Schools that teach programming to pupils from about ten years old need a small wheeled robot platform. Pupils put a controller cartridge in it, choose its sensors, and make it follow lines and react to light. They should be able to see the working parts and name them. It comes with one light sensor and a pair of line sensors; the cartridge is sold separately.

We are a specialist maker of teaching kits and sell through school dealers, who stock spares and do simple repairs with hand tools. We have a workshop with cutting, printing and light machining, and an assembly room. Regular suppliers cover moulding, casting, sheet metal, turned parts, circuit boards, cable and catalogue hardware.

The robot runs indoors, on desks and printed course mats.

| Need | Target or limit |
|---|---|
| Volume | 500 a year |
| Works cost | €70 at most, without cartridge |
| Size without cartridge | 210 long, 165 wide, 65 high (mm) |
| Mass without cartridge and cells | 450 g at most |
| Payload | 0.2 kg: cartridge and loose holder with four AA cells |
| Speed on 9 V | about 130 mm/s |
| Course mat | the driven wheels still bear with the nose on a 2 mm mat |
| Lines | 15 to 40 mm wide, straddled by the two sensors |
| Sensor places | at least four; changed by bare hand, fit one way only |
| Wheel held by a pupil | no lasting damage |
| Cartridge | 1.6 mm card, 2 × 17 contacts at 2.54 mm; guide opening 30 × 70 mm, key slots 3.5 mm wide reaching 87 and 77 mm across |
| Expansion | 14-way ribbon, DIN 41651 |
| Toy bricks | 4.8 mm holes on an 8 mm grid |

---

**What the lesson asks of the machine**

At the limits, the robot weighs 0.45 + 0.2 = 0.65 kg, or 6.4 N. On level ground, with the load centred, no wheel carries more than half of that, 3.2 N. With an assumed rolling drag of 5 %, and 0.2 s to reach 130 mm/s, it needs 0.32 + 0.42 = 0.74 N. On a 21 mm wheel radius that is 0.008 N m a wheel. Strength is a small matter; hands, cost and sensor height decide more.

**1. Two driven wheels between two balls**

Four driven wheels would double the gearmotors and drivers, and scrub in every turn. Two wheels on one axle turn on the spot. A ball stands 81 ahead of the axle and another 55 behind.

If both balls touched, a mat under the nose would lift the tyres. So the front ball stands 0.1 over the floor and the rear one 1.7. The rear ball lands only when the nose is up by 0.1 + 1.7 × 81/55 = 2.6 mm, beyond the 2 mm mat.

**2. A flat-cut, see-through chassis**

A moulded tray would be neat, but a tool at an assumed €12,000 puts €24 on each of the first 500 robots, a third of the cost aim. Folded aluminium hides the works and needs insulation under the board. Clear 3 mm PETG, laser-cut, needs no tool and keeps the board and wiring in view. Acrylic would be stiffer, but a fall from a desk may crack it and leave edges that cut. How far the PETG plates give under load, and how they stand such a fall, has to be tested.

The body is a 155 disc trimmed to 140 wide. From below it holds:
- a bottom plate;
- a magnet plate, which spaces the board by 3 and leaves 0.8 under its deepest part, the 2.2 mm radio;
- the 1.6 board;
- two layers of socket plates;
- six 27 mm standoffs and the deck.

The board is a structural layer, so the motors and sensors need no separate frame.

**3. Wheels that swallow their gearboxes**

At 130 mm/s a 42 mm wheel turns at 59 rpm. A 10 × 12 mm gearmotor with 210:1 gives 60 rpm, 0.05 N m lasting and 0.19 N m stalled, against the 0.008 needed. Drag slows it by about 2 %, to 130 mm/s.

With the wheel wholly outside the motor bracket, the robot would be 164 wide, and the wheel's middle 12 mm beyond the gearbox face. Instead the gearbox reaches into the hollow hub. The width is 146 and the overhang 3 mm, so the plain bushes see only 3.2 × 3 = 10 N mm.

A bracket moulded in clear ABS holds each motor on the board. It keeps fingers out of the gears without hiding them from pupils, as white ABS would; how much shows past the wheels has to be tried. A foam pad, estimated at 11 N, presses on the can. About the motor's inner end it gives 11 × 10 = 110 N mm, against 3.2 × 27 = 86 from the wheel, so a fresh pad keeps the motor down. Should the foam settle below 8.6 N, the motor can rise 0.1 mm to the bracket's hood; a long squeeze test must show how far it settles. At stall the two bracket screws, 19 apart, share a couple of 190/19 = 10 N each; 0.03 N m of tightening preloads them to about 75 N. With the pad's 5.5 N, each must keep 15.5 N as the plastics creep, which is still to be shown.

**4. Sensors that snap down and connect at once**

Pin headers would suit the cost, but pupils bend pins and plug them in reversed. Here each module stands on three 6 × 3 discs of nickel-plated steel, which are also its contacts. They meet 5 mm pads on the board, with 6 × 3 magnets beneath. Magnets in the modules would pull at least 1.9 N each, but only adhesive would keep them in, and two swallowed ones can pierce the gut. Those under the board are shut in by the plates; a fall test before sale to schools must show that they stay so.

Each disc is pulled with an estimated 0.5 N, so a module holds with 1.5 N and lifts out by hand. The line sensors and their carrier, about 35 g, have their middle 23 mm ahead of the front pads' edge and tip with 0.35 × 23 = 8 N mm. Their six discs resist with 2 × 0.5 × (12.5 + 2.5 + 2.5) = 17.5 N mm. Whether the contacts stand a knock has to be tested.

The socket is 25 square with one corner cut, and 6 deep. The module's lower part is 23.6 square and 6 high; its diagonal, √(23.6² + 6²) = 24.35, passes the socket, so it can be tilted out without wedging. A 24.4 part would measure 25.1 and could jam. The carrier above clears the plates by 1 mm, so the weight rests on the discs.

There are five sockets: three in front with open sky, and two under the deck.

**5. Line sensors at their working height**

The reflective pairs are taken to read up to 5.5 mm. They hang from a carrier that bridges the two front side sockets. Stock 10 mm spacers would put their faces 6.4 over the floor; 12 mm ones give 4.4. Five holes a side, on an arc of 58.5 radius, set the pairs 11, 22, 33, 43 or 53 apart. They leave the works at 33.

**6. Deck, cartridge and wiring**

The card slot stands on the axle line between the motors. The deck's opening guides the cartridge, and its unequal key slots stop a reversed one. The 27 mm under the deck lets rear modules up to 26 high in from the side. Two clear walls close the ends of the wiring bay.

Each motor's two leads run to a keyed plug on the board. A three-core ribbon joins each side module to its line sensor. The expansion ribbon rises behind the rear wall to a free connector in the deck's rear window. No cable crosses a moving joint.

Each motor has a timed electronic cut-out on the board. Once the motor has drawn more than its rated 0.12 A for half a second, the cut-out switches off its half of the driver, until the program has stopped the motor for as long. Pulling the cartridge stops both motors.

**How the pieces are made**

- All plates and walls: laser-cut clear PETG, 3 mm, and 2 mm for the module caps. Flat outlines only; the light module's floor is also tapped M3. The magnet plate is cut from sheet no thinner than its magnets.
- Standoffs: brass hexagon, sawn, turned and tapped.
- Motor brackets: clear ABS, moulded with 1° draft and no side cores.
- Main and line sensor boards: FR4, etched and populated.
- Bought: gearmotors, wheels, ball casters, magnets, steel discs, connectors, ribbon, spacers, screws.

**Assembly and service**

1. Press in the two board nuts; solder the boards.
2. Bond twenty magnets in their plate, top face down on a flat steel jig that draws them flush.
3. Put the four corner screws through the bottom plate; they pilot the magnet plate, and the front pair the board. Lay a spacing washer on each rear screw, and add the two middle screws.
4. Lay in the motors, cover them with their brackets and screw these down from below.
5. Add the socket plates and standoffs. The middle two stand on bare thread, so set them on a gauge with thread locker and let it cure.
6. Fit the casters. Lay a loose resistor in each empty rear socket, where the magnets hold it; it keeps the input low and lifts out for a module. Then fit the plugs, ribbon, walls and deck.
7. Press on the wheels with the motors supported.
8. Bond the sensor modules on a pinned jig and set them in place.

Six screws open the deck. A motor comes out after its wheel, the deck, its plug and two bracket screws.

**Check against the brief**

- Volume: the processes suit 500 a year; output is to be tested on a first batch.
- Cost: not costed; parts, labour and the brackets' mould must be priced against the €70 before release. Flat-cut plates, repeated pieces and catalogue drives serve it.
- Size: met, 184 × 146 × 55 mm against 210 × 165 × 65.
- Mass: estimated at 400 g; to be weighed.
- Payload: met on drive torque, 0.008 N m needed against 0.05 lasting. The deck has no seat for the loose cell holder, so a strap or rim must be added and the balance worked out; its place and the balance are then to be tested.
- Speed: met by calculation, 130 mm/s on 9 V. Four AA cells give about 83 mm/s and USB 61.
- Mat: met for bearing, to 2.6 mm. Whether the ball climbs the edge cleanly is to be tested. Leaving the mat is a weak spot: with only the rear ball still on 2 mm, the two balls lift the tyres by about 0.1 mm, and the robot can stick there. The rear ball's 0.8 shim must go: at 2.5 up, the ball clears the mat.
- Lines: met by the hole spacing, 22 to 53 mm for these widths; ribbon reach at the outer holes is to be tested.
- Light: the sensor's signal runs from 5 × 24/34 = 3.5 V to 5 × 300/310 = 4.8 V; whether that tells a lamp from room light has to be tried.
- Sensor places: met, five, keyed and without tools.
- Held wheel: to be tested. A stall draws 0.36 A on 9 V, about 0.21 on four AA cells and 0.15 on USB, each above the 0.12 A at which the cut-outs act. A self-resetting fuse that holds 0.12 A opens only by 0.29 A. On cells or USB it could leave the motor at 0.19 × 0.21/0.36 = 0.11 N m or 0.19 × 0.15/0.36 = 0.08, both above its lasting 0.05. Whether the half second lets a hard start through has to be tested too.
- Cartridge and expansion: met, with 2 × 17 contacts at 2.54 for a 1.6 card, a 30 × 70 opening, 3.5 key slots reaching 87 and 77, and a 14-way DIN 41651 ribbon.
- Toy bricks: met within each group of holes. Nose, sides and deck have separate grids, so a beam can't always join two groups. If the buyer wants one grid throughout, the holes must move. Holes over the board are 6 deep and take studs only. The line sensor carrier covers four of the nine nose holes while it is fitted.

Weak spots still open:
- On part-used cells or a weak USB port, the motor supply can fall below the 4.5 V that the driver is rated for. The board needs a driver rated for less.
- A hard start can rock the robot onto its rear ball; the line sensors then stand 4.4 + 1.7 × 110/55 = 7.8 mm up, out of range, and 9.4 without the rear shim. The cartridge must ramp its starts, which the buyer has yet to confirm.
- The light module is too tall for the rear sockets; if the buyer wants it there, it must shrink from 30 to 26 mm.
- The middle standoffs need care in assembly.

design.py (build123d, millimetres) builds the pieces and their assembly, and ends with product, the parts list, where each made piece names the folder of its shop programs. Its other words: bodies: what moves as one, the first standing still; joins: how the copies of a body hold; joints: a tree, each at 0 in the pose drawn; rolls: how it runs on the floor; cables: drawn only; order: each copy with the way it comes from, and how far; show: about six seconds of the product at work; along: threaded on before the wire is fixed; yearly: how many are made in a year; spec: the ratings, loads, sizes and flows of such a product; drives: what moves each axis; tools: tool points with their payload. Part 1 of 2:

FILE: design.py
"""Robot platform with a light sensor module and a twin line sensor.

x points forward, y to the robot's left, z up; the origin lies on the floor under the middle of the axle.
"""
from math import atan2, cos, degrees, hypot, radians, sin, sqrt, tan

from build123d import *


SIDES = (1, -1)  # left, right

# ---- Stock and fits
SHEET = 3
THIN_SHEET = 2
BOARD_T = 1.6
M3_CLEAR, M3_CLOSE = 3.4, 3.2  # laser-cut; drilled
M2_CLEAR = 2.4
TAB_PLAY = 0.3
TAB_LEAD = 0.5
PITCH = 2.54  # pin headers, card slot
PIN_D = 0.64
PIN_HOLE = 1.0
PIN_TAIL = 3
BRICK_HOLE = 4.8  # takes a toy brick's stud or pin, 8 apart; over the main board it is 6 deep and takes the stud only

# ---- Wheel, 42 x 19, for a 3 mm D-shaft
WHEEL_D, WHEEL_W, TRACK = 42, 19, 127
TYRE_SIDE_D, TYRE_CROWN = 38.6, 9
GROOVES, GROOVE_W, GROOVE_DEPTH, GROOVE_WAVE = 18, 2.8, 1.7, 2.3
HUB_D, HUB_W, HUB_RIM = 28, 10, 2
HUB_BEAD_D, HUB_BEAD_W = 30, 3
HUB_WEB = (-0.5, 1.5)
HUB_BOSS_D, HUB_BOSS_END = 8, 5.5
HUB_TEETH, HUB_TOOTH_H = 12, 3
HUB_GRIP = 0.04  # interference on the shaft
WHEEL_TURN = {1: 4, -1: 16}

# ---- Gearmotor, 10 x 12 mm, 210:1
MOTOR_W, MOTOR_H = 12, 10
GEARBOX_L, CAN_L, CAP_L = 9, 13.5, 1.5
GEAR_PLATE_T, GEAR_PLATE_R, GEAR_MID_Z = 0.8, 0.5, -5.2
SHAFT_D, SHAFT_FLAT, SHAFT_L, SHAFT_IN = 3, 2.5, 9.27, 5.2  # the 3 mm D-shaft of 10 x 12 gearmotors
BUSH_D, BUSH_H = 3.9, 0.6
FACE_HOLES, FACE_HOLE_D = 9, 1.6
TAG_X, TAG_D, TAG_L = 3.5, 1.4, 2
CAP_BOSS_D, CAP_BOSS_H = 5, 1
CAN_TAB = (0.8, 2, 1)  # two tabs of the can are crimped into the end cap
MOTOR_FACE_Y = 60.5
MOTOR_END_Y = MOTOR_FACE_Y - GEARBOX_L - CAN_L - CAP_L
SLEEVE_D, SLEEVE_BEND, SLEEVE_ANGLE, SLEEVE_RUN = 2, 4, 60, 5
MOTOR_WIRE_D = 1.2

# ---- Motor bracket
BRACKET_WALL, BRACKET_PLAY, BRACKET_DRAFT = 1.2, 0.1, 1
MOTOR_PAD, MOTOR_PAD_ROOM = (4, 9, 0.8), 0.55  # firm foam tape, squeezed by a third: it holds the can on the board with about 11 N
HOOD_H, SADDLE_H, SADDLE_AXIS = MOTOR_H + BRACKET_PLAY, MOTOR_H + MOTOR_PAD_ROOM, MOTOR_H / 2
BRACKET_SCREW, BRACKET_BLEND = (9.5, 45.5), 0.8
EAR_W, EAR_H, EAR_FLOOR = 7.4, 3.4, 1.8
NUT_AF, NUT_H, NUT_PLAY = 4, 1.6, 0.1  # M2 nuts, ISO 4032
NUT_GRIP = 0.08  # interference across the flats in the bracket's pockets
BRACKET_IN_Y = BRACKET_SCREW[1] - EAR_W / 2

# ---- Levels
STANDOFF_L, LIGHT_SPACER_L, HEX_AF = 27, 10, 5
SENSOR_SPACER_L = 12  # the stock length that brings the line sensors within their range, 4.4 over the floor
HEX_FACE_D, STANDOFF_MOUTH = 4.8, 3.3
STANDOFF_THREAD, STANDOFF_DRILL, TAP_DRILL_M3 = 7.5, 9.5, 2.5
Z_AXLE = WHEEL_D / 2
Z_BOARD_TOP = Z_AXLE - MOTOR_H / 2
Z_BOARD = Z_BOARD_TOP - BOARD_T
Z_MAGNET_PLATE = Z_BOARD - SHEET  # chips and leads stand 1.9 under the board, the radio 2.2
Z_BOTTOM = Z_MAGNET_PLATE - SHEET
Z_SOCKET_LAYERS = (Z_BOARD_TOP, Z_BOARD_TOP + SHEET)
Z_SOCKET_TOP = Z_BOARD_TOP + 2 * SHEET
Z_DECK = Z_SOCKET_TOP + STANDOFF_L
Z_DECK_TOP = Z_DECK + SHEET
# A module stands on its three steel discs alone. A jig bonds their faces 7 under the carrier, whatever the sheet measures,
# so that the carrier clears two socket plates of 3 +-0.3 by 0.4 at least
MODULE_LIFT = 1
Z_FOOT = Z_BOARD_TOP + MODULE_LIFT
Z_WIRE_PLATE = Z_FOOT + SHEET
Z_CARRIER = Z_WIRE_PLATE + SHEET
Z_MODULE_TOP = Z_CARRIER + SHEET
Z_BAR = Z_CARRIER - SENSOR_SPACER_L - SHEET
Z_LINE_BOARD = Z_BAR - BOARD_T
WASHER_D, WASHER_T = 7, 0.5
ROUND_HEAD, HEAD_SLOT = (5.5, 2.1), (0.8, 1.2)  # M3 slotted round head, GOST 17473

# ---- Chassis
DISC_X, DISC_R, DISC_FLAT = 13, 77.5, 70
NOTCH_REAR, NOTCH_FRONT, NOTCH_Y = -24, 26.5, 53
CORNER_R = 1.5
REAR_POST, MID_POST, FRONT_POST = (-55.5, 25), (14, 33), (65.5, 25)
NOSE_BRICK_HOLES = [(65.5, 40), (73.5, 32), (73.5, 24), (81.5, 16), (81.5, 0)]  # on one grid across the robot
SIDE_BRICK_HOLES = [(33.5, 57), (33.5, 65), (41.5, 65), (49.5, 57), (-30.5, 57)]  # each side has a grid of its own, before and behind its wheel
BAY_HALF, BAY_FRONT, BAY_REAR = 21, 44, -22  # the open middle of the socket plates
REAR_PLATE_FRONT = -14
HEADER_BAY = (-44, -31, 16)
WALL_HALF, WALL_TAB_HALF = 23, 9
FRONT_WALL_X, REAR_WALL_X = 47.5, -26.5
UNDER_BAY = (-45, 52, 26.5)  # room for leads, solder joints, chips and radio under the board
SWITCH_BAY = (-33, -18, 7)  # the radio's switches are set through the bottom plate
MAGNET_TAIL_R = 5

# ---- Deck
DECK_HALF, DECK_SHOULDER_X = 49, 9.5
NECK_HALF, NECK_X = 23.5, (28, 55.5)
FORK_ROOT, FORK_R = (52, 13.5), 4
DECK_WINDOW, DECK_WINDOW_R = (11, 43, 18), 3.5
PLUG_WINDOW, PLUG_WINDOW_R = (-51, -31, 18), 2
CARTRIDGE = (-22.5, 7.5, 35)
CARTRIDGE_KEY_W, CARTRIDGE_KEY_FRONT, CARTRIDGE_KEY_REAR = 3.5, 43.5, 38.5
DECK_BRICK_HOLES = [(-55.5, 16), (-47.5, 24), (-47.5, 40), (-31.5, 40), (-7.5, 40)]  # on one grid

# ---- Sensor sockets and modules
SOCKET_W, MODULE_W, KEY_CUT = 25, 24.4, 5.5
FOOT_W = 23.6  # foot and wire plate, 6 high, measure 24.4 across corners in section: they tilt in the socket without wedging
SOCKET_R, MODULE_R, LID_R = 0.5, 1, 2
PAD_PITCH, PAD_W = 10, 5
CENTRE_SOCKET, SIDE_SOCKET, REAR_SOCKET = (64.5, 0), (44, 36.5), (-30, 36.5)  # the rear ones lie under the deck and take modules up to 26 high
SOCKET_MAGNET, MODULE_DISC = (6, 3), (6, 3)  # the magnet plate is cut from sheet no thinner than its magnets
MAGNET_PLAY = 0.3
Z_SOCKET_MAGNET = Z_BOARD - SOCKET_MAGNET[1]
Z_CONTACT_TOP = Z_BOARD_TOP + MODULE_DISC[1]
EDGE_NOTCH_W, EDGE_NOTCH_DEPTH = 10, 2.5
WIRE_HOLE = 3
LIGHT_POST_Y, LIGHT_STUD_L, LIGHT_POST_DEPTH = 6.3, 5, 7
LIGHT_WALL_X, LIGHT_WALL_HALF, LIGHT_WALL_H, LIGHT_TAB_HALF = 9, 11.5, 14.5, 3
LIGHT_EYE_D, LIGHT_EYE_H = 7.5, 7.5
Z_LIGHT_LID = Z_MODULE_TOP + LIGHT_WALL_H
Z_LIGHT_EYE = Z_MODULE_TOP + LIGHT_EYE_H
LDR_D, LDR_FLATS, LDR_T, LEAD_D, LEAD_BEND = 5, 4.3, 2, 0.5, 1
LEAD_EYE = 2.6  # a lead's end, coiled flat
RESISTOR_D, RESISTOR_L = 2.3, 6.3

# ---- Line sensor carrier
NOSE_X, NOSE_INNER_R, NOSE_HOLE_R, NOSE_OUTER_R = 49.5, 44.5, 58.5, 63.5
NOSE_STEP, NOSE_STEPS, NOSE_USED = 5.4, 5, 3  # degrees between holes, holes a side, the hole in use
ARM_Y, ARM_KNEE_X, ARM_ROOT_X = (31, 46), 84, 85
NOSE_CORNER_Y, NOSE_INNER_Y = 36.5, 27
ARM_HOLE, ARM_HOLE_D = (69, 38), 6
WIRE_POCKET, WIRE_CHANNEL_W, WIRE_CHANNEL_X = PAD_PITCH + WIRE_HOLE, 5, 62
BAR_W = 9
LINE_BOARD_X, LINE_BOARD_W = (-4.5, 13.5), 10
LINE_HEADER_X, HEADER_H, HEADER_PIN_H, HOUSING_H = 11, 2.5, 6, 14
RIBBON_PITCH = 1.27
Z_UPPER_RIBBON, Z_LOWER_RIBBON = 28.6, 24.6  # where they cross on edge, both pass under the light sensor's line of sight

# ---- Ball casters, 1/2 inch
BALL_D, BALL_PLAY = 12.7, 0.15
CUP_D, CUP_H, CASTER_H, CASTER_SCREWS, CASTER_BOSS_D = 14.6, 9.6, 13.5, 14.7, 4.6
CUP_FLANGE, CUP_FINGER_ROOT, CUP_SLIT = 1.2, 5, 3
SHIM_T = 0.8  # the robot leans on its front ball; the rear one stands 1.7 clear, so that the tyres still bear with the nose 2.6 up on a mat
FRONT_CASTER_X, REAR_CASTER_X = 81, -55
CASTER_ROOM = 0.6
FRONT_CASTER = (FRONT_CASTER_X, 0, Z_BOARD - SHIM_T)
REAR_CASTER = (REAR_CASTER_X, 0, Z_BOARD_TOP - SHIM_T)
FRONT_BALL, REAR_BALL = [(x, y, z - CASTER_H + BALL_D / 2) for x, y, z in (FRONT_CASTER, REAR_CASTER)]

# ---- Main board and its connectors
BOARD_HALF_OUTLINE = [(86, 20), (53, 53), (-40, 53), (-45, 48)]
BOARD_NUT_D, BOARD_NUT_H, BOARD_NUT_SHANK, BOARD_NUT_DEPTH = 5.6, 1.5, 4.2, 1.5
BOARD_NUT_KNURL = 4.28  # its teeth, 4.7 across, broach their way into the laminate
SLOT_WAYS, SLOT_BODY, SLOT_CARD = 17, (9.3, 51, 15.5), (1.8, 45.8, 8)  # card-edge socket, 2 x 17 at 2.54, for a 1.6 card
SLOT_CHAMBER, SLOT_GRIP = (6.6, 1.5), 1.1
BUS_WAYS, BUS_X, BUS_HEADER, BUS_PLUG = 7, -37.5, (8.9, 25.4, 9), (6.1, 22.6, 15)  # IDC (DIN 41651), 2 x 7 at 2.54
MOTOR_HEADERS = {1: (36, 16), -1: (27.5, 16)}
MOTOR_HEADER, MOTOR_PLUG = (5.8, 7.6, 7), (3.6, 5.4, 10.5)  # keyed, 2.54 pitch
SHROUD_FLOOR, SHROUD_PLAY, KEY_H = 2.5, 0.1, 1
TEST_PINS = (9, 38)
FREE_PLUG, FREE_PLUG_TILT, FREE_PLUG_AT = (8, 27, 11.5), 46, (-47, 0, 52.3)
FREE_PLUG_RIBBON = 8.5  # from its mouth to the ribbon
FREE_PLUG_KEY, FREE_PLUG_RIB, FREE_PLUG_LATCH = 4.5, (0.5, 0.8), (3, 0.5, 4)
BUS_RIBBON_T, BUS_RIBBON_Z = 0.9, 31


# ---------------------------------------------------------------- places and outlines
def both(*points):
    """Each point and its mirror image about the centre line."""
    return list(dict.fromkeys((x, s * y + 0.0) for x, y in points for s in SIDES))


def mirrored(half):
    """A closed outline, anticlockwise, from its left half listed front to rear."""
    return [*half, *[(x, -y) for x, y in reversed(half)]]


def grid(nx, ny, dx, dy, at=(0, 0)):
    return [(at[0] + (i - (nx - 1) / 2) * dx, at[1] + (j - (ny - 1) / 2) * dy) for j in range(ny) for i in range(nx)]


def pads(at=(0, 0)):
    """A socket's contacts: rear right (+5 V), front right (signal), rear left (switched line), front left (ground)."""
    return grid(2, 2, PAD_PITCH, PAD_PITCH, at)


def contacts(at=(0, 0)):
    """The three pads that these modules use: +5 V, signal and ground."""
    rear_right, front_right, _, front_left = pads(at)
    return [rear_right, front_right, front_left]


def on_nose(steps):
    angle = radians(steps * NOSE_STEP)
    return NOSE_X + NOSE_HOLE_R * cos(angle), NOSE_HOLE_R * sin(angle)


def on_circle(centre_x, radius, y):
    """The foremost point of a circle at that y."""
    return centre_x + sqrt(radius**2 - y**2), y


POSTS = both(REAR_POST, MID_POST, FRONT_POST)
FRONT_SOCKETS = [CENTRE_SOCKET, *both(SIDE_SOCKET)]
SOCKETS = FRONT_SOCKETS + both(REAR_SOCKET)
BRACKET_SCREWS = both(BRACKET_SCREW, (-BRACKET_SCREW[0], BRACKET_SCREW[1]))
FRONT_CASTER_SCREWS = both((FRONT_CASTER_X, CASTER_SCREWS / 2))
REAR_CASTER_SCREWS = both((REAR_CASTER_X, CASTER_SCREWS / 2))
NOSE_HOLES = both(*[on_nose(k + 1) for k in range(NOSE_STEPS)])
LINE_POSTS = both(on_nose(NOSE_USED))
LIGHT_POSTS = both((0, LIGHT_POST_Y))
LID_HOLES = both((0, LIGHT_POST_Y), (LIGHT_POST_Y, 0), (-LIGHT_POST_Y, 0))
SLOT_PINS = grid(2, SLOT_WAYS, 2 * PITCH, PITCH)
BUS_PINS = grid(2, BUS_WAYS, -PITCH, PITCH)  # numbered as in DIN 41651: the odd row lies on the key's side
MOTOR_PINS = grid(1, 2, 0, PITCH)
LINE_PINS = grid(1, 3, 0, PITCH)


def shifted(points, by):
    return [(x + by[0], y + by[1]) for x, y in points]


def window(x0, x1, half, radius=0):
    """An opening across the centre line."""
    with BuildSketch() as s:
        with Locations(((x0 + x1) / 2, 0)):
            RectangleRounded(x1 - x0, 2 * half, radius) if radius else Rectangle(x1 - x0, 2 * half)
    return s.sketch


def discs(points, d):
    with BuildSketch() as s:
        with Locations(*points):
            Circle(d / 2)
    return s.sketch


def keyed_squares(points, width=MODULE_W, radius=MODULE_R):
    """A module's outline: a square whose front right corner is cut off, so that it fits one way only."""
    h = width / 2
    with BuildSketch() as s:
        with Locations(*points):
            Polygon((-h, -h), (h - KEY_CUT, -h), (h, KEY_CUT - h), (h, h), (-h, h), align=None)
        fillet(s.vertices(), radius)
    return s.sketch


def edge_notches(points):
    """A notch in a module's left, rear and right edge."""
    with BuildSketch() as s:
        with Locations(*points), PolarLocations(MODULE_W / 2, 3, 90, 270):
            Rectangle(2 * EDGE_NOTCH_DEPTH, EDGE_NOTCH_W)
    return s.sketch


def tab_slot(x, half):
    return window(x - (SHEET + TAB_PLAY) / 2, x + (SHEET + TAB_PLAY) / 2, half + TAB_PLAY / 2)


def chassis_disc():
    """The round chassis with its side flats and wheel notches."""
    with BuildSketch() as s:
        with Locations((DISC_X, 0)):
            Circle(DISC_R)
            Rectangle(4 * DISC_R, 2 * DISC_FLAT, mode=Mode.INTERSECT)
        with Locations(*both(((NOTCH_REAR + NOTCH_FRONT) / 2, DISC_FLAT))):
            Rectangle(NOTCH_FRONT - NOTCH_REAR, 2 * (DISC_FLAT - NOTCH_Y), mode=Mode.SUBTRACT)
        fillet([v for v in s.vertices() if abs(v.Y) > NOTCH_Y + 1 and v.X < NOTCH_FRONT + 1], CORNER_R)
    return s.sketch


def caster_outline(room=0):
    with BuildSketch() as s:
        Circle(CUP_D / 2 + room)
        SlotCenterToCenter(CASTER_SCREWS, CASTER_BOSS_D + 2 * room, rotation=90)
    return s.sketch


def caster_notches():
    # Openings for both casters, run out to the rim
    half = CASTER_SCREWS / 2 + CASTER_BOSS_D / 2 + CASTER_ROOM
    with BuildSketch() as s:
        for x, way in ((FRONT_CASTER_X, 1), (REAR_CASTER_X, -1)):
            with Locations((x, 0)):
                add(caster_outline(CASTER_ROOM))
            with Locations((x + way * CUP_D, 0)):
                Rectangle(2 * CUP_D, 2 * half)
    return s.sketch


def tabbed_wall(half, height, tab_half, top_tab=True):
    """A wall that stands on y = 0, with a tab below, and one above if asked."""
    with BuildSketch() as s:
        Rectangle(2 * half, height, align=(Align.CENTER, Align.MIN))
        with Locations((0, -SHEET)):
            Rectangle(2 * tab_half, height + SHEET * (1 + top_tab), align=(Align.CENTER, Align.MIN))
        ends = s.vertices().group_by(Axis.Y)
        chamfer(ends[0] + ends[-1], TAB_LEAD)
    return s.sketch


# ---------------------------------------------------------------- chassis
def make_bottom_plate():
    with BuildPart() as p:
        with BuildSketch():
            add(chassis_disc())
            add(caster_notches(), mode=Mode.SUBTRACT)
            add(window(*SWITCH_BAY, SHEET), mode=Mode.SUBTRACT)
            add(discs(POSTS, M3_CLEAR), mode=Mode.SUBTRACT)
            add(discs(BRACKET_SCREWS, M2_CLEAR), mode=Mode.SUBTRACT)
        extrude(amount=SHEET)
    return p.part


def make_magnet_plate():
    # A magnet is bonded under each contact pad, flush with the top face; the plate spaces the board off the bottom plate
    with BuildPart() as p:
        with BuildSketch():
            Polygon(*mirrored(BOARD_HALF_OUTLINE), align=None)
            add(window(REAR_POST[0] - MAGNET_TAIL_R, 0, REAR_POST[1] + MAGNET_TAIL_R, MAGNET_TAIL_R))
            add(caster_notches(), mode=Mode.SUBTRACT)
            add(window(*UNDER_BAY, SHEET), mode=Mode.SUBTRACT)
            add(discs([at for socket in SOCKETS for at in pads(socket)], SOCKET_MAGNET[0] + MAGNET_PLAY), mode=Mode.SUBTRACT)
            add(discs(POSTS, M3_CLEAR), mode=Mode.SUBTRACT)
            add(discs(BRACKET_SCREWS, M2_CLEAR), mode=Mode.SUBTRACT)
            with Locations(*both(TEST_PINS)):
                SlotCenterToCenter(PITCH, SHEET, rotation=90, mode=Mode.SUBTRACT)
        extrude(amount=SHEET)
    return p.part


def make_front_socket_plate():
    with BuildPart() as p:
        with BuildSketch():
            add(chassis_disc())
            add(window(NOTCH_FRONT, 2 * DISC_R, DISC_R), mode=Mode.INTERSECT)
            add(window(0, BAY_FRONT, BAY_HALF, CORNER_R), mode=Mode.SUBTRACT)
            add(keyed_squares(FRONT_SOCKETS, SOCKET_W, SOCKET_R), mode=Mode.SUBTRACT)
            add(tab_slot(FRONT_WALL_X, WALL_TAB_HALF), mode=Mode.SUBTRACT)
            add(discs(both(*NOSE_BRICK_HOLES, *SIDE_BRICK_HOLES[:-1]), BRICK_HOLE), mode=Mode.SUBTRACT)
            add(discs(both(FRONT_POST), M3_CLEAR), mode=Mode.SUBTRACT)
            add(discs(FRONT_CASTER_SCREWS, M2_CLEAR), mode=Mode.SUBTRACT)
        extrude(amount=SHEET)
    return p.part


def make_rear_socket_plate():
    with BuildPart() as p:
        with BuildSketch():
            add(chassis_disc())
            add(window(-DISC_R, REAR_PLATE_FRONT, DISC_R), mode=Mode.INTERSECT)
            add(window(BAY_REAR, 0, BAY_HALF, CORNER_R), mode=Mode.SUBTRACT)
            add(window(*HEADER_BAY, CORNER_R), mode=Mode.SUBTRACT)
            add(keyed_squares(both(REAR_SOCKET), SOCKET_W, SOCKET_R), mode=Mode.SUBTRACT)
            add(tab_slot(REAR_WALL_X, WALL_TAB_HALF), mode=Mode.SUBTRACT)
            add(discs(both(SIDE_BRICK_HOLES[-1]), BRICK_HOLE), mode=Mode.SUBTRACT)
            add(discs(both(REAR_POST), M3_CLEAR), mode=Mode.SUBTRACT)
            add(discs(REAR_CASTER_SCREWS, M2_CLEAR), mode=Mode.SUBTRACT)
        extrude(amount=SHEET)
    return p.part


def fork_tangent(point, side):
    """Where a line from the point touches the round end of the deck's left prong."""
    dx, dy = point[0] - FRONT_POST[0], point[1] - FRONT_POST[1]
    angle = atan2(dy, dx) + side * atan2(sqrt(dx**2 + dy**2 - FORK_R**2), FORK_R)
    return FRONT_POST[0] + FORK_R * cos(angle), FRONT_POST[1] + FORK_R * sin(angle)


def make_deck():
    neck_end = (NECK_X[1], NECK_HALF)
    tail = (2 * DISC_X - on_circle(DISC_X, DISC_R, DECK_HALF)[0], DECK_HALF)
    rear, front, _ = CARTRIDGE
    with BuildPart() as p:
        with BuildSketch():
            with BuildLine():
                Line(FORK_ROOT, (FORK_ROOT[0], 0))
                Line(FORK_ROOT, fork_tangent(FORK_ROOT, 1))
                ThreePointArc(fork_tangent(FORK_ROOT, 1), (FRONT_POST[0] + FORK_R, FRONT_POST[1]), fork_tangent(neck_end, -1))
                Polyline(fork_tangent(neck_end, -1), neck_end, (NECK_X[0], NECK_HALF), (DECK_SHOULDER_X, DECK_HALF), tail)
                RadiusArc(tail, (DISC_X - DISC_R, 0), -DISC_R)
                mirror(about=Plane.XZ)
            make_face()
            # the cartridge's way to the card slot; the key slots differ, so that it goes in one way only
            add(window(*CARTRIDGE), mode=Mode.SUBTRACT)
            add(window(front - CARTRIDGE_KEY_W, front, CARTRIDGE_KEY_FRONT), mode=Mode.SUBTRACT)
            add(window(rear, rear + CARTRIDGE_KEY_W, CARTRIDGE_KEY_REAR), mode=Mode.SUBTRACT)
            add(window(*DECK_WINDOW, DECK_WINDOW_R), mode=Mode.SUBTRACT)
            add(window(*PLUG_WINDOW, PLUG_WINDOW_R), mode=Mode.SUBTRACT)
            for x in (FRONT_WALL_X, REAR_WALL_X):
                add(tab_slot(x, WALL_TAB_HALF), mode=Mode.SUBTRACT)
            add(discs(both(*DECK_BRICK_HOLES), BRICK_HOLE), mode=Mode.SUBTRACT)
            add(discs(POSTS, M3_CLEAR), mode=Mode.SUBTRACT)
        extrude(amount=SHEET)
    return p.part


def make_wall():
    with BuildPart() as p:
        extrude(tabbed_wall(WALL_HALF, STANDOFF_L - TAB_PLAY, WALL_TAB_HALF), amount=SHEET)
    return p.part


def hex_bar(length):
    """A length of hexagon on z = 0, with turned chamfers."""
    r, corner = HEX_FACE_D / 2, HEX_AF / sqrt(3) + 0.1
    with BuildPart() as p:
        with BuildSketch():
            RegularPolygon(HEX_AF / 2, 6, major_radius=False)
        extrude(amount=length)
        with BuildSketch(Plane.XZ):
            Polygon((0, 0), (r, 0), (corner, corner - r), (corner, length - corner + r), (r, length), (0, length), align=None)
        revolve(axis=Axis.Z, mode=Mode.INTERSECT)
    return p.part


def make_standoff():
    r, core = 1.5, TAP_DRILL_M3 / 2
    with BuildPart() as p:
        add(hex_bar(STANDOFF_L))
        with BuildSketch(Plane.XZ):  # an M3 hole with a countersunk mouth in each end
            hole = [(0, 0), (STANDOFF_MOUTH / 2, 0), (r, STANDOFF_MOUTH / 2 - r), (r, STANDOFF_THREAD), (core, STANDOFF_THREAD), (core, STANDOFF_DRILL), (0, STANDOFF_DRILL + core / tan(radians(59)))]
            Polygon(*hole, align=None)
            Polygon(*[(x, STANDOFF_L - z) for x, z in reversed(hole)], align=None)
        revolve(axis=Axis.Z, mode=Mode.SUBTRACT)
    return p.part


def make_main_board():
    pins = SLOT_PINS + shifted(BUS_PINS, (BUS_X, 0)) + [pin for at in MOTOR_HEADERS.values() for pin in shifted(MOTOR_PINS, at)]
    with BuildPart() as p:
        with BuildSketch():
            Polygon(*mirrored(BOARD_HALF_OUTLINE), align=None)
            add(discs(both(FRONT_POST), M3_CLOSE), mode=Mode.SUBTRACT)
            add(discs(both(MID_POST), BOARD_NUT_SHANK), mode=Mode.SUBTRACT)
            add(discs(BRACKET_SCREWS + FRONT_CASTER_SCREWS, M2_CLEAR), mode=Mode.SUBTRACT)
            add(discs(pins, PIN_HOLE), mode=Mode.SUBTRACT)
        extrude(amount=BOARD_T)
    return p.part


# ---------------------------------------------------------------- drive
# The bracket lies as on the robot's left side, with its foot on z = 0.
POCKET_HALF = MOTOR_W / 2 + BRACKET_PLAY
GEARBOX_Y = (MOTOR_FACE_Y - GEARBOX_L - BRACKET_PLAY, MOTOR_FACE_Y + BRACKET_PLAY)
SADDLE_END_Y = GEARBOX_Y[0] + 1


def drafted(x_half, y0, y1, z0, z1):
    """A block that has these sizes at its top and widens downward by the draft."""
    with BuildPart() as p:
        with BuildSketch(Plane.XY.offset(z1)):
            with Locations((0, (y0 + y1) / 2)):
                Rectangle(2 * x_half, y1 - y0)
        lean = (z1 - z0) * tan(radians(BRACKET_DRAFT))
        with BuildSketch(Plane.XY.offset(z0)):
            with Locations((0, (y0 + y1) / 2)):
                Rectangle(2 * (x_half + lean), y1 - y0 + 2 * lean)
        loft(ruled=True)
    return p.part


def arch(radius, top, bottom, y0, y1):
    """Round about the motor's axis and flat on top, with drafted legs."""
    draft, axis = radians(BRACKET_DRAFT), SADDLE_AXIS
    knee = (radius * cos(draft), axis + radius * sin(draft))
    foot = (knee[0] + (knee[1] - bottom) * tan(draft), bottom)
    with BuildPart() as p:
        with BuildSketch(Plane.XZ.offset(-y1)):
            with BuildLine():
                Polyline((-knee[0], knee[1]), (-foot[0], bottom), foot, knee)
                ThreePointArc(knee, (0, axis + radius), (-knee[0], knee[1]))
            make_face()
            with Locations((0, top)):
                Rectangle(2 * radius, radius, align=(Align.CENTER, Align.MIN), mode=Mode.SUBTRACT)
        extrude(amount=y1 - y0)
    return p.part


def bracket_outside():
    """Saddle over the can, hood over the gears, and two ears that stand flat on the board, with tight pockets for M2 nuts."""
    half, top = POCKET_HALF + BRACKET_WALL, SADDLE_H + BRACKET_WALL
    x, y = BRACKET_SCREW
    with BuildPart() as p:
        add(drafted(half, GEARBOX_Y[0] - BRACKET_WALL, GEARBOX_Y[1] + BRACKET_WALL, 0, HOOD_H + BRACKET_WALL))
        fillet(p.edges().filter_by(Axis.Y).group_by(Axis.Z)[-1], BRACKET_WALL)
        add(arch(half, top, 0, 0, SADDLE_END_Y + BRACKET_WALL) & drafted(2 * half, BRACKET_IN_Y, MOTOR_FACE_Y, 0, top + 1))
        with BuildSketch():
            with Locations((0, y)):
                SlotCenterToCenter(2 * x, EAR_W)
        extrude(amount=EAR_H, taper=BRACKET_DRAFT)
        fillet([e for e in p.edges().filter_by(Axis.Y) if abs(e.center().Z - EAR_H) < 0.01], BRACKET_BLEND)
        with BuildSketch(Plane.XY.offset(EAR_FLOOR)):
            with Locations((x, y), (-x, y)):
                RegularPolygon((NUT_AF - NUT_GRIP) / 2, 6, major_radius=False, rotation=30)
        extrude(amount=MOTOR_H, mode=Mode.SUBTRACT)
    return p.part


def bracket_inside():
    # The motor's room, open below: the gearbox is caught between the end wall and the saddle, whose roof takes the pad
    x, y = BRACKET_SCREW
    with BuildPart() as p:
        add(drafted(POCKET_HALF, *GEARBOX_Y, 0, HOOD_H))
        fillet(p.edges().filter_by(Axis.Y).group_by(Axis.Z)[-1], GEAR_PLATE_R)
        add(arch(POCKET_HALF, SADDLE_H, 0, BRACKET_IN_Y - 1, SADDLE_END_Y))
        add(arch(BUSH_D / 2 + 0.3, SADDLE_H, 0, MOTOR_FACE_Y - 1, MOTOR_FACE_Y + 3))
        with Locations((x, y), (-x, y)):
            Cylinder(M2_CLEAR / 2, EAR_FLOOR, align=(Align.CENTER, Align.CENTER, Align.MIN))
    return p.part


def make_motor_bracket():
    with BuildPart() as p:
        add(bracket_outside())
        add(bracket_inside(), mode=Mode.SUBTRACT)
    return p.part


def make_motor_pad():
    """At its free thickness, hanging from the saddle's roof."""
    with BuildPart() as p:
        with Locations((0, (BRACKET_IN_Y + GEARBOX_Y[0]) / 2, SADDLE_H)):
            Box(*MOTOR_PAD, align=(Align.CENTER, Align.CENTER, Align.MAX))
    return p.part


# The gearmotor's parts: the face at z = 0, the shaft along +z.
def can_section():
    with BuildSketch() as s:
        Circle(MOTOR_W / 2)
        Rectangle(2 * MOTOR_W, MOTOR_H, mode=Mode.INTERSECT)
    return s.sketch


def shaft_section(less=0):
    with BuildSketch() as s:
        Circle((SHAFT_D - less) / 2)
        with Locations((SHAFT_FLAT - SHAFT_D / 2 - less / 2, 0)):
            Rectangle(SHAFT_D, SHAFT_D, align=(Align.MIN, Align.CENTER), mode=Mode.SUBTRACT)
    return s.sketch


def spur(teeth, module=0.2):
    r = teeth * module / 2
    steps = ((-0.3, -1), (-0.12, 1), (0.12, 1), (0.3, -1))
    with BuildSketch() as s:
        Polygon(*[((r + h * module) * cos(a := radians((k + t) * 360 / teeth)), (r + h * module) * sin(a)) for k in range(teeth) for t, h in steps], align=None)
    return s.sketch


def make_gearbox():
    # Three brass plates on two posts, the output bush and the idler gears between them
    idlers = [((2.9, 2.6), [(20, -3.9, 0.7), (9, -3.2, 1.8)]), ((-2.9, -2.6), [(20, -6.4, 0.6), (9, -5.8, 2.6)]), ((2.9, 2.6), [(20, -7.6, 0.6), (9, -7, 1.2)])]
    with BuildPart() as p:
        for z in (-GEAR_PLATE_T, GEAR_MID_Z, -GEARBOX_L):
            with BuildSketch(Plane.XY.offset(z)):
                RectangleRounded(MOTOR_W, MOTOR_H, GEAR_PLATE_R)
            extrude(amount=GEAR_PLATE_T)
        extrude(discs([(4.3, -3.3), (-4.3, 3.3)], 2.2), amount=-GEARBOX_L)
        extrude(discs([at for at, _ in idlers[:2]], 1), amount=-GEARBOX_L)
        for at, gears in idlers:
            for teeth, z, width in gears:
                extrude(Pos(*at, z) * spur(teeth), amount=width)
        extrude(discs([(0, 0)], BUSH_D), amount=BUSH_H)
        extrude(Pos(0, 0, BUSH_H) * discs([(0, 0)], SHAFT_D + 0.04), amount=-BUSH_H - SHAFT_IN - 0.1, mode=Mode.SUBTRACT)
        extrude(discs([(FACE_HOLES / 2, 0), (-FACE_HOLES / 2, 0)], FACE_HOLE_D), amount=-GEAR_PLATE_T, mode=Mode.SUBTRACT)
    return p.part


def make_output_shaft():
    with BuildPart() as p:
        with Locations((0, 0, -SHAFT_IN)):
            Cylinder(SHAFT_D / 2, SHAFT_IN + SHAFT_L, align=(Align.CENTER, Align.CENTER, Align.MIN))
        chamfer(p.edges().sort_by(Axis.Z)[-1], 0.3)
        with Locations((SHAFT_FLAT - SHAFT_D / 2, 0, 2 * BUSH_H)):
            Box(SHAFT_D, SHAFT_D, SHAFT_L, align=(Align.MIN, Align.CENTER, Align.MIN), mode=Mode.SUBTRACT)
        with Locations((0, 0, -GEAR_PLATE_T - 0.05)):  # the output gear, behind the face plate
            Cylinder(2.7, 1.6, align=(Align.CENTER, Align.CENTER, Align.MAX))
    return p.part


def can_tabs():
    with BuildSketch(Plane.XY.offset(-GEARBOX_L - CAN_L)) as s:
        with PolarLocations(MOTOR_W / 2, 2):
            Rectangle(*CAN_TAB[:2], align=(Align.MAX, Align.CENTER))
        Circle(MOTOR_W / 2, mode=Mode.INTERSECT)
    return s.sketch


def make_motor_can():
    with BuildPart() as p:
        extrude(Pos(0, 0, -GEARBOX_L) * can_section(), amount=-CAN_L)
        extrude(can_tabs(), amount=-CAN_TAB[2])
    return p.part


def make_end_cap():
    end = Pos(0, 0, -GEARBOX_L - CAN_L - CAP_L)
    with BuildPart() as p:
        extrude(end * can_section(), amount=CAP_L)
        extrude(can_tabs(), amount=-CAP_L, mode=Mode.SUBTRACT)
        extrude(end * discs([(0, 0)], CAP_BOSS_D), amount=-CAP_BOSS_H)
        extrude(end * discs([(TAG_X, 0), (-TAG_X, 0)], TAG_D), amount=-TAG_L)  # flat tags, round with their solder
    return p.part


def sleeve_end():
    """How far the sleeve's mouth lies forward and inward of its tag's root."""
    a = radians(SLEEVE_ANGLE)
    return SLEEVE_BEND * (1 - cos(a)) + SLEEVE_RUN * sin(a), TAG_L + SLEEVE_BEND * sin(a) + SLEEVE_RUN * cos(a)


def make_sleeve():
    a = radians(SLEEVE_ANGLE)
    with BuildPart() as p:
        with BuildLine() as path:
            root = Line((0, 0), (0, TAG_L))
            bend = JernArc(root @ 1, (0, 1), SLEEVE_BEND, -SLEEVE_ANGLE)
            Line(bend @ 1, bend @ 1 + Vector(sin(a), cos(a)) * SLEEVE_RUN)
        with BuildSketch(Plane.XZ):
            Circle(SLEEVE_D / 2)
            Circle(TAG_D / 2, mode=Mode.SUBTRACT)
        sweep(path=path.line)
    return p.part


# The wheel's parts: its middle plane at z = 0, the outer side toward +z.
def make_hub():
    r, h = HUB_D / 2, HUB_W / 2
    with BuildPart() as p:
        with BuildSketch(Plane.XZ):
            Polygon((0, HUB_WEB[0]), (r - HUB_RIM, HUB_WEB[0]), (r - HUB_RIM, -h), (r, -h), (r, -HUB_BEAD_W / 2), (HUB_BEAD_D / 2, -HUB_BEAD_W / 2),
                    (HUB_BEAD_D / 2, HUB_BEAD_W / 2), (r, HUB_BEAD_W / 2), (r, h), (r - HUB_RIM, h), (r - HUB_RIM, HUB_WEB[1]),
                    (HUB_BOSS_D / 2, HUB_WEB[1]), (HUB_BOSS_D / 2, HUB_BOSS_END), (0, HUB_BOSS_END), align=None)
        revolve(axis=Axis.Z)
        fillet([e for e in p.edges().filter_by(GeomType.CIRCLE) if e.arc_center.Z > 0 and HUB_BOSS_D / 2 - 0.1 < e.radius < r - 1], 0.5)
        with BuildSketch(Plane.XY.offset(-h)):  # teeth for an optional encoder
            with PolarLocations(r - HUB_RIM / 2, HUB_TEETH):
                Rectangle(HUB_RIM - 0.4, HUB_TOOTH_H)
        extrude(amount=-HUB_TOOTH_H)
        extrude(shaft_section(HUB_GRIP), amount=HUB_W, both=True, mode=Mode.SUBTRACT)
        with Locations((0, 0, HUB_WEB[0])):
            Cone(SHAFT_D / 2 + 0.4, SHAFT_D / 2 - 0.6, 1, align=(Align.CENTER, Align.CENTER, Align.MIN), mode=Mode.SUBTRACT)
    return p.part


def tyre_ring(crown_r, side_r):
    h, c, r = WHEEL_W / 2, TYRE_CROWN / 2, HUB_D / 2
    with BuildPart() as p:
        with BuildSketch(Plane.XZ):
            with BuildLine():
                Line((crown_r, 0), (crown_r, c))
                TangentArc((crown_r, c), (side_r, h), tangent=(0, 1))
                Polyline((side_r, h), (r, h), (r, HUB_BEAD_W / 2), (HUB_BEAD_D / 2, HUB_BEAD_W / 2), (HUB_BEAD_D / 2, 0))
                mirror(about=Plane.XZ)
            make_face()
        revolve(axis=Axis.Z)
    return p.part


def make_tyre():
    r, reach = WHEEL_D / 2, WHEEL_W / 2 + 1
    with BuildPart() as groove:
        with BuildSketch(Plane.YZ.offset(r - 2 * GROOVE_DEPTH - 1)):
            with BuildLine():
                for y in (-GROOVE_W / 2, GROOVE_W / 2):
                    for s in SIDES:
                        ThreePointArc((y, 0), (y + s * GROOVE_WAVE, s * reach / 2), (y + s * GROOVE_WAVE / 3, s * reach))
                for s in SIDES:
                    Line((s * GROOVE_WAVE / 3 - GROOVE_W / 2, s * reach), (s * GROOVE_WAVE / 3 + GROOVE_W / 2, s * reach))
            make_face()
        extrude(amount=2 * GROOVE_DEPTH + 2, dir=(1, 0, 0))
        add(tyre_ring(r - GROOVE_DEPTH, TYRE_SIDE_D / 2 - GROOVE_DEPTH / 2), mode=Mode.SUBTRACT)
        Cylinder(r - 1.5 * GROOVE_DEPTH - 0.1, 3 * WHEEL_W, mode=Mode.SUBTRACT)
    with BuildPart() as p:
        add(tyre_ring(r, TYRE_SIDE_D / 2))
        with PolarLocations(0, GROOVES):
            add(groove.part, mode=Mode.SUBTRACT)
    return p.part


def make_caster_cup():
    # The mounting face at z = 0; four fingers reach past the ball's middle and keep it in, and a nut slides in under each ear
    with BuildPart() as p:
        extrude(caster_outline(), amount=-CUP_FLANGE)
        extrude(discs([(0, 0)], CUP_D), amount=-CUP_H)
        with Locations((0, 0, BALL_D / 2 - CASTER_H - BALL_PLAY + 0.02)):
            Sphere(BALL_D / 2 + BALL_PLAY, mode=Mode.SUBTRACT)
        with Locations((0, 0, -CUP_FINGER_ROOT)):
            for turn in (0, 90):
                Box(2 * CUP_D, CUP_SLIT, CUP_H, rotation=(0, 0, turn), align=(Align.CENTER, Align.CENTER, Align.MAX), mode=Mode.SUBTRACT)
        with BuildSketch(Plane.XY.offset(-CUP_FLANGE)):
            with Locations(*both((0, CASTER_SCREWS / 2))):
                RegularPolygon((NUT_AF + NUT_PLAY) / 2, 6, major_radius=False)
        extrude(amount=-NUT_H - NUT_PLAY, mode=Mode.SUBTRACT)
        extrude(discs(both((0, CASTER_SCREWS / 2)), M2_CLEAR), amount=-CUP_FINGER_ROOT, mode=Mode.SUBTRACT)
    return p.part


def make_caster_ball():
    with BuildPart() as p:
        Sphere(BALL_D / 2)
    return p.part


def make_caster_shim():
    with BuildPart() as p:
        extrude(caster_outline(), amount=SHIM_T)
        extrude(discs(both((0, CASTER_SCREWS / 2)), M2_CLEAR), amount=SHIM_T, mode=Mode.SUBTRACT)
    return p.part


# ---------------------------------------------------------------- sensor modules
# A module's layers are bonded on a jig whose stepped pins stand at the contacts' places: they pass the foot's disc holes,
# the wire holes and the corners of the carrier's pockets, and so line up the layers and space the carrier's two feet
def make_module_foot():
    """Stands in the socket, with four places for contact discs."""
    with BuildPart() as p:
        with BuildSketch():
            add(keyed_squares([(0, 0)], FOOT_W))
            add(edge_notches([(0, 0)]), mode=Mode.SUBTRACT)
            add(discs(pads(), MODULE_DISC[0] + MAGNET_PLAY), mode=Mode.SUBTRACT)
        extrude(amount=SHEET)
    return p.part


def make_wire_plate():
    """Covers the discs and passes a wire to each."""
    with BuildPart() as p:
        with BuildSketch():
            add(keyed_squares([(0, 0)], FOOT_W))
            add(edge_notches([(0, 0)]), mode=Mode.SUBTRACT)
            add(discs(pads(), WIRE_HOLE), mode=Mode.SUBTRACT)
            add(discs(LIGHT_POSTS, M3_CLEAR), mode=Mode.SUBTRACT)
        extrude(amount=SHEET)
    return p.part


def make_module_cap():
    with BuildPart() as p:
        extrude(keyed_squares([(0, 0)]), amount=THIN_SHEET)
    return p.part


def make_carrier_plate():
    """Bridges the two side modules and reaches out ahead of the chassis."""
    corner, inner = on_circle(NOSE_X, NOSE_OUTER_R, NOSE_CORNER_Y), on_circle(NOSE_X, NOSE_INNER_R, NOSE_INNER_Y)
    x, y = SIDE_SOCKET
    with BuildPart() as p:
        with BuildSketch():
            with BuildLine():
                RadiusArc((NOSE_X + NOSE_OUTER_R, 0), corner, -NOSE_OUTER_R)
                Polyline(corner, (ARM_KNEE_X, ARM_Y[1]), (x, ARM_Y[1]), (x, ARM_Y[0]), (ARM_ROOT_X, ARM_Y[0]), inner)
                RadiusArc(inner, (NOSE_X + NOSE_INNER_R, 0), NOSE_INNER_R)
                mirror(about=Plane.XZ)
            make_face()
            add(keyed_squares(both(SIDE_SOCKET)))
            add(edge_notches(both(SIDE_SOCKET)), mode=Mode.SUBTRACT)
            with Locations(*both(SIDE_SOCKET)):  # the ribbon parts into its three wires here
                RectangleRounded(WIRE_POCKET, WIRE_POCKET, WIRE_HOLE / 2, mode=Mode.SUBTRACT)
            with Locations(*both(((x + WIRE_CHANNEL_X) / 2, y))):
                RectangleRounded(WIRE_CHANNEL_X - x, WIRE_CHANNEL_W, 1, mode=Mode.SUBTRACT)
            add(discs(both(ARM_HOLE), ARM_HOLE_D), mode=Mode.SUBTRACT)
            add(discs(NOSE_HOLES, M3_CLEAR), mode=Mode.SUBTRACT)
        extrude(amount=SHEET)
    return p.part


def make_sensor_bar():
    span = NOSE_STEP * NOSE_STEPS
    with BuildPart() as p:
        with BuildSketch():
            with BuildLine(mode=Mode.PRIVATE) as middle:
                CenterArc((NOSE_X, 0), NOSE_HOLE_R, -span, 2 * span)
            SlotArc(middle.edge(), BAR_W)
            add(discs(NOSE_HOLES, M3_CLEAR), mode=Mode.SUBTRACT)
        extrude(amount=SHEET)
    return p.part


def make_line_sensor_board():
    with BuildPart() as p:
        with BuildSketch():
            add(window(*LINE_BOARD_X, LINE_BOARD_W / 2))
            add(discs([(0, 0)], M3_CLOSE), mode=Mode.SUBTRACT)
            add(discs(shifted(LINE_PINS, (LINE_HEADER_X, 0)), PIN_HOLE), mode=Mode.SUBTRACT)
        extrude(amount=BOARD_T)
    return p.part


def make_light_floor():
    """The walls slide into its open notches; the spacers' studs screw into its two tapped holes."""
    with BuildPart() as p:
        with BuildSketch():
            add(keyed_squares([(0, 0)]))
            for s in SIDES:
                add(tab_slot(s * LIGHT_WALL_X, LIGHT_TAB_HALF), mode=Mode.SUBTRACT)
                add(tab_slot(s * (LIGHT_WALL_X + SHEET), LIGHT_TAB_HALF), mode=Mode.SUBTRACT)
            add(discs(pads(), WIRE_HOLE), mode=Mode.SUBTRACT)
            add(discs(LIGHT_POSTS, 3), mode=Mode.SUBTRACT)
        extrude(amount=SHEET)
    return p.part


def make_light_wall():
    with BuildPart() as p:
        with BuildSketch():
            add(tabbed_wall(LIGHT_WALL_HALF, LIGHT_WALL_H, LIGHT_TAB_HALF, top_tab=False))
            add(discs([(0, LIGHT_EYE_H)], LIGHT_EYE_D), mode=Mode.SUBTRACT)
        extrude(amount=SHEET)
    return p.part


def make_light_lid():
    """Lies on the walls, clear of the spacers; two of its four holes are spare."""
    with BuildPart() as p:
        with BuildSketch():
            add(keyed_squares([(0, 0)], radius=LID_R))
            add(discs(LID_HOLES, M3_CLEAR), mode=Mode.SUBTRACT)
        extrude(amount=SHEET)
    return p.part


def lead(*points, d=LEAD_D, bend=LEAD_BEND):
    """A component's bent wire."""
    with BuildPart() as p:
        with BuildLine() as path:
            FilletPolyline(*points, radius=bend)
        with BuildSketch(Plane(points[0], z_dir=Vector(points[1]) - Vector(points[0]))):
            Circle(d / 2)
        sweep(path=path.line)
    return p.part


def resistor_body(at, along):
    with BuildPart() as p:
        with Locations(Plane(at, z_dir=along)):
            Cylinder(RESISTOR_D / 2, RESISTOR_L)
        fillet(p.edges().filter_by(GeomType.CIRCLE), 0.7)
    return p.part


#.
def make_photoresistor():
    q, eye = PAD_PITCH / 2, Z_LIGHT_EYE - Z_CONTACT_TOP
    with BuildPart() as p:
        with Locations((LIGHT_WALL_X, 0, eye)):
            Cylinder(LDR_D / 2, LDR_T, rotation=(0, 90, 0))
            Box(LDR_T, LDR_D, LDR_FLATS, mode=Mode.INTERSECT)
        for s in SIDES:
            add(lead((LIGHT_WALL_X, s * 1.7, eye), (q, s * 1.7, eye), (q, s * q, eye - q + 1), (q, s * q, 0)))
        add(pins(both((q, q)), 0, LEAD_D, LEAD_EYE))
    return p.part


def make_divider_resistor():
    q, y, z = PAD_PITCH / 2, -1, Z_MODULE_TOP + 1.5 - Z_CONTACT_TOP
    beside = q - LEAD_D + 0.01
    with BuildPart() as p:
        add(resistor_body((0, y, z), (1, 0, 0)))
        add(lead((0, y, z), (-q, y, z), (-q, -q, z), (-q, -q, 0)))
        add(lead((0, y, z), (beside, y, z), (beside, -q, z), (beside, -q, 1)))
        add(pins([(-q, -q)], 0, LEAD_D, LEAD_EYE))
    return p.part


def make_socket_resistor():
    """Holds an empty rear socket's input low, and is lifted out for a module: its steel leads end in flat eyes,
    which the socket's magnets draw onto the signal and ground pads."""
    q, z = PAD_PITCH / 2, RESISTOR_D / 2
    with BuildPart() as p:
        add(resistor_body((-q / 2, 0, z), (0, 1, 0)))
        for s in SIDES:
            add(lead((-q / 2, 0, z), (-q / 2, s * q, z), (q, s * q, z), (q, s * q, 0)))
        add(pins(both((q, q)), 0, LEAD_D, LEAD_EYE))
    return p.part


# ---------------------------------------------------------------- connectors
def block(size, z=0, at=(0, 0)):
    with BuildPart() as p:
        with Locations((*at, z)):
            Box(*size, align=(Align.CENTER, Align.CENTER, Align.MIN))
    return p.part


def pins(points, z0, z1, d=PIN_D):
    with BuildPart() as p:
        extrude(Pos(0, 0, z0) * discs(points, d), amount=z1 - z0)
    return p.part


def make_card_slot():
    height = SLOT_BODY[2]
    with BuildPart() as p:
        add(block(SLOT_BODY))
        add(block(SLOT_CARD, height - SLOT_CARD[2]), mode=Mode.SUBTRACT)
        chamfer(p.faces().sort_by(Axis.Z)[-1].inner_wires()[0].edges(), 0.5)
        with Locations(*[(0, y, height - SLOT_CARD[2]) for _, y in SLOT_PINS[::2]]):  # a chamber for each pair of contacts
            Box(*SLOT_CHAMBER, height, align=(Align.CENTER, Align.CENTER, Align.MIN), mode=Mode.SUBTRACT)
        add(pins(SLOT_PINS, 0, height), mode=Mode.SUBTRACT)
    return p.part


def make_slot_contact():
    """A hairpin spring on its solder tail; its bow reaches into the card's way."""
    top, bow = SLOT_BODY[2] - 0.5, SLOT_GRIP / 2 + PIN_D / 2 - PITCH
    return lead((0, 0, -PIN_TAIL), (0, 0, top), (bow / 2 - 0.3, 0, top), (bow, 0, top - 4), (bow / 2, 0, top - 6), d=PIN_D, bend=0.5)


def shrouded_header(size, plug, points, key_w):
    """A header on z = 0 whose shroud has a key slot toward +x."""
    with BuildPart() as p:
        add(block(size))
        add(block((plug[0] + 2 * SHROUD_PLAY, plug[1] + 2 * SHROUD_PLAY, size[2]), SHROUD_FLOOR), mode=Mode.SUBTRACT)
        chamfer(p.faces().sort_by(Axis.Z)[-1].inner_wires()[0].edges(), 0.4)
        add(block((size[0], key_w + 2 * SHROUD_PLAY, size[2]), SHROUD_FLOOR, (size[0] / 2, 0)), mode=Mode.SUBTRACT)
        add(pins(points, -PIN_TAIL, size[2] - 0.5))
    return p.part

def keyed_plug(size, points, key_w, depth):
    with BuildPart() as p:
        add(block(size))
        add(block((2 * KEY_H, key_w, depth), 0, (size[0] / 2, 0)))
        add(pins(points, 0, depth), mode=Mode.SUBTRACT)
    return p.part


def make_bus_header():
    return shrouded_header(BUS_HEADER, BUS_PLUG, BUS_PINS, 4)


def make_motor_header():
    return shrouded_header(MOTOR_HEADER, MOTOR_PLUG, MOTOR_PINS, 2)


def make_motor_plug():
    with BuildPart() as p:
        add(keyed_plug(MOTOR_PLUG, MOTOR_PINS, 2, MOTOR_HEADER[2] - SHROUD_FLOOR))
        add(pins(MOTOR_PINS, MOTOR_PLUG[2] - 2, MOTOR_PLUG[2], 1.8), mode=Mode.SUBTRACT)
    return p.part


BUS_RIBBON_W = 2 * BUS_WAYS * RIBBON_PITCH
RIBBON_GRIP = 5  # length of ribbon in each connector
Z_BUS_PLUG = Z_BOARD_TOP + SHROUD_FLOOR


def make_bus_plug():
    with BuildPart() as p:
        add(keyed_plug(BUS_PLUG, BUS_PINS, 4, BUS_HEADER[2] - SHROUD_FLOOR))
        with Locations((BUS_PLUG[0] / 2, 0, BUS_RIBBON_Z - Z_BUS_PLUG)):
            Box(2 * RIBBON_GRIP, BUS_RIBBON_W, BUS_RIBBON_T, mode=Mode.SUBTRACT)
    return p.part


def make_free_plug():
    """The expansion bus's cable header; the origin lies on the keyed edge of its mouth, which faces +z."""
    t, w, h = FREE_PLUG
    with BuildPart() as p:
        add(block(FREE_PLUG, -h, (-t / 2, 0)))
        add(block((BUS_PLUG[0] + 2 * SHROUD_PLAY, BUS_PLUG[1] + 2 * SHROUD_PLAY, h), -6.5, (-t / 2, 0)), mode=Mode.SUBTRACT)
        add(block((t, FREE_PLUG_KEY, h), -6.5), mode=Mode.SUBTRACT)
        for s in SIDES:  # a rib on each side of the key slot, and the strain relief's latch in each end
            add(block((*FREE_PLUG_RIB, FREE_PLUG_RIBBON - 1), 1 - FREE_PLUG_RIBBON, (FREE_PLUG_RIB[0] / 2, s * (FREE_PLUG_KEY + FREE_PLUG_RIB[1]) / 2)))
            add(block(FREE_PLUG_LATCH, -FREE_PLUG_RIBBON, (-t / 2, s * (w - FREE_PLUG_LATCH[1]) / 2)), mode=Mode.SUBTRACT)
        add(pins(shifted(BUS_PINS, (-t / 2, 0)), -6.5, -0.5))
        with Locations((0, 0, -FREE_PLUG_RIBBON)):
            Box(2 * RIBBON_GRIP, BUS_RIBBON_W, BUS_RIBBON_T, mode=Mode.SUBTRACT)
    return p.part


def make_bus_ribbon():
    """From the plug on the board up along the rear wall, and back under the deck to the free connector."""
    a = radians(FREE_PLUG_TILT)
    out = Vector(cos(a), 0, sin(a))
    leaves = Vector(FREE_PLUG_AT) + Vector(sin(a), 0, -cos(a)) * FREE_PLUG_RIBBON
    start = Vector(BUS_X + BUS_PLUG[0] / 2 - RIBBON_GRIP, 0, BUS_RIBBON_Z)
    x, crown = REAR_WALL_X - SHEET / 2 - 1.2, leaves + out * 4
    with BuildPart() as p:
        with BuildLine() as path:
            FilletPolyline(start, (x, 0, BUS_RIBBON_Z), (x, 0, Z_DECK - 3), crown, leaves - out * RIBBON_GRIP, radius=[4, 5, 4])
        with BuildSketch(Plane(start, x_dir=(0, 1, 0), z_dir=(1, 0, 0))):
            Rectangle(BUS_RIBBON_W, BUS_RIBBON_T - 0.05)
            with GridLocations(RIBBON_PITCH, 0, 2 * BUS_WAYS, 1):
                Circle(BUS_RIBBON_T / 2)
        sweep(path=path.line)
    return p.part


def make_line_header():
    with BuildPart() as p:
        for at in LINE_PINS:
            add(block((PITCH, PITCH, HEADER_H), 0, at))
        add(pins(LINE_PINS, -PIN_TAIL, HEADER_H + HEADER_PIN_H))
    return p.part


def make_line_plug():
    with BuildPart() as p:
        add(block((PITCH, 3 * PITCH, HOUSING_H)))
        add(pins(LINE_PINS, 0, HEADER_PIN_H + 0.5), mode=Mode.SUBTRACT)
        for at in LINE_PINS:
            add(block((1.8, 1.8, 2), HOUSING_H - 2, at), mode=Mode.SUBTRACT)
            add(block((1, 1.6, 1.5), 4.5, (PITCH / 2, at[1])), mode=Mode.SUBTRACT)  # the window of the contact's latch
            for s in SIDES:
                add(block((1, 0.3, 4), 6, (PITCH / 2, at[1] + s * 0.65)), mode=Mode.SUBTRACT)
    return p.part


# ---------------------------------------------------------------- standard parts
def pan_screw(d, length):
    """ISO 7045; the head bears on z = 0."""
    head_d, head_h = {2: (4, 1.6), 3: (5.6, 2.4)}[d]
    r, tip = head_d / 2, 0.12 * d
    with BuildPart() as p:
        with BuildSketch(Plane.XZ):
            with BuildLine():
                Polyline((0, head_h), (0, -length), (d / 2 - tip, -length), (d / 2, tip - length), (d / 2, 0), (r, 0), (r, 0.4 * head_h))
                RadiusArc((r, 0.4 * head_h), (0.45 * r, head_h), -0.75 * r)
                Line((0.45 * r, head_h), (0, head_h))
            make_face()
        revolve(axis=Axis.Z)
        with BuildSketch(Plane.XZ) as wing:
            Polygon((-0.55 * r, head_h), (-0.15 * r, 0.3 * head_h), (0.15 * r, 0.3 * head_h), (0.55 * r, head_h), align=None)
        for turn in (0, 90):
            extrude(Rot(0, 0, turn) * wing.sketch, amount=0.1 * d, both=True, mode=Mode.SUBTRACT)
    return p.part


def round_head_screw(length):
    """M3, slotted; the head bears on z = 0."""
    (head_d, head_h), r, tip = ROUND_HEAD, 1.5, 0.36
    with BuildPart() as p:
        with BuildSketch(Plane.XZ):
            with BuildLine():
                Polyline((0, head_h), (0, -length), (r - tip, -length), (r, tip - length), (r, 0), (head_d / 2, 0))
                TangentArc((0, head_h), (head_d / 2, 0), tangent=(1, 0))
            make_face()
        revolve(axis=Axis.Z)
        with Locations((0, 0, head_h)):
            Box(head_d, HEAD_SLOT[0], 2 * HEAD_SLOT[1], mode=Mode.SUBTRACT)
    return p.part


def ring(bore, outside, height):
    with BuildPart() as p:
        with BuildSketch():
            Circle(outside / 2)
            Circle(bore / 2, mode=Mode.SUBTRACT)
        extrude(amount=height)
    return p.part


def magnet(d, height):
    """Serves for the modules' steel discs too."""
    with BuildPart() as p:
        Cylinder(d / 2, height, align=(Align.CENTER, Align.CENTER, Align.MIN))
        chamfer(p.edges().filter_by(GeomType.CIRCLE), 0.15)
    return p.part


def make_small_nut():
    with BuildPart() as p:
        with BuildSketch():
            RegularPolygon(NUT_AF / 2, 6, major_radius=False)
            Circle(1, mode=Mode.SUBTRACT)
        extrude(amount=NUT_H)
    return p.part


def make_board_nut():
    with BuildPart() as p:
        add(ring(3, BOARD_NUT_D, BOARD_NUT_H))
        add(Pos(0, 0, -BOARD_NUT_DEPTH) * ring(3, BOARD_NUT_KNURL, BOARD_NUT_DEPTH))
    return p.part


def make_sensor_spacer():
    with BuildPart() as p:
        add(hex_bar(SENSOR_SPACER_L))
        add(pins([(0, 0)], 0, SENSOR_SPACER_L, 3), mode=Mode.SUBTRACT)
    return p.part


def make_light_spacer():
    with BuildPart() as p:
        add(hex_bar(LIGHT_SPACER_L))
        add(pins([(0, 0)], LIGHT_SPACER_L - LIGHT_POST_DEPTH, LIGHT_SPACER_L, 3), mode=Mode.SUBTRACT)
        add(pins([(0, 0)], -LIGHT_STUD_L, 0, 3))
    return p.part


# ---------------------------------------------------------------- assembly
def at(points, z, turn=(0, 0, 0)):
    return [Location((x, y, z), turn) for x, y in points]


def on_axle(side, y, turn=0):
    """Local +z points outward along the axle; turn is counted forward from the top."""
    return Location((0, side * y, Z_AXLE)) * Rot(0, turn, 0) * Rot(-90 * side, 0, 0)


def upright(x, z):
    return Location(Plane((x - SHEET / 2, 0, z), x_dir=(0, 1, 0), z_dir=(1, 0, 0)))


UPSIDE_DOWN = (180, 0, 0)
LIGHT_POSTS_AT = shifted(LIGHT_POSTS, CENTRE_SOCKET)
LINE_HEADERS_AT = shifted(LINE_POSTS, (LINE_HEADER_X, 0))
Z_LINE_PLUG = Z_BAR + HEADER_H
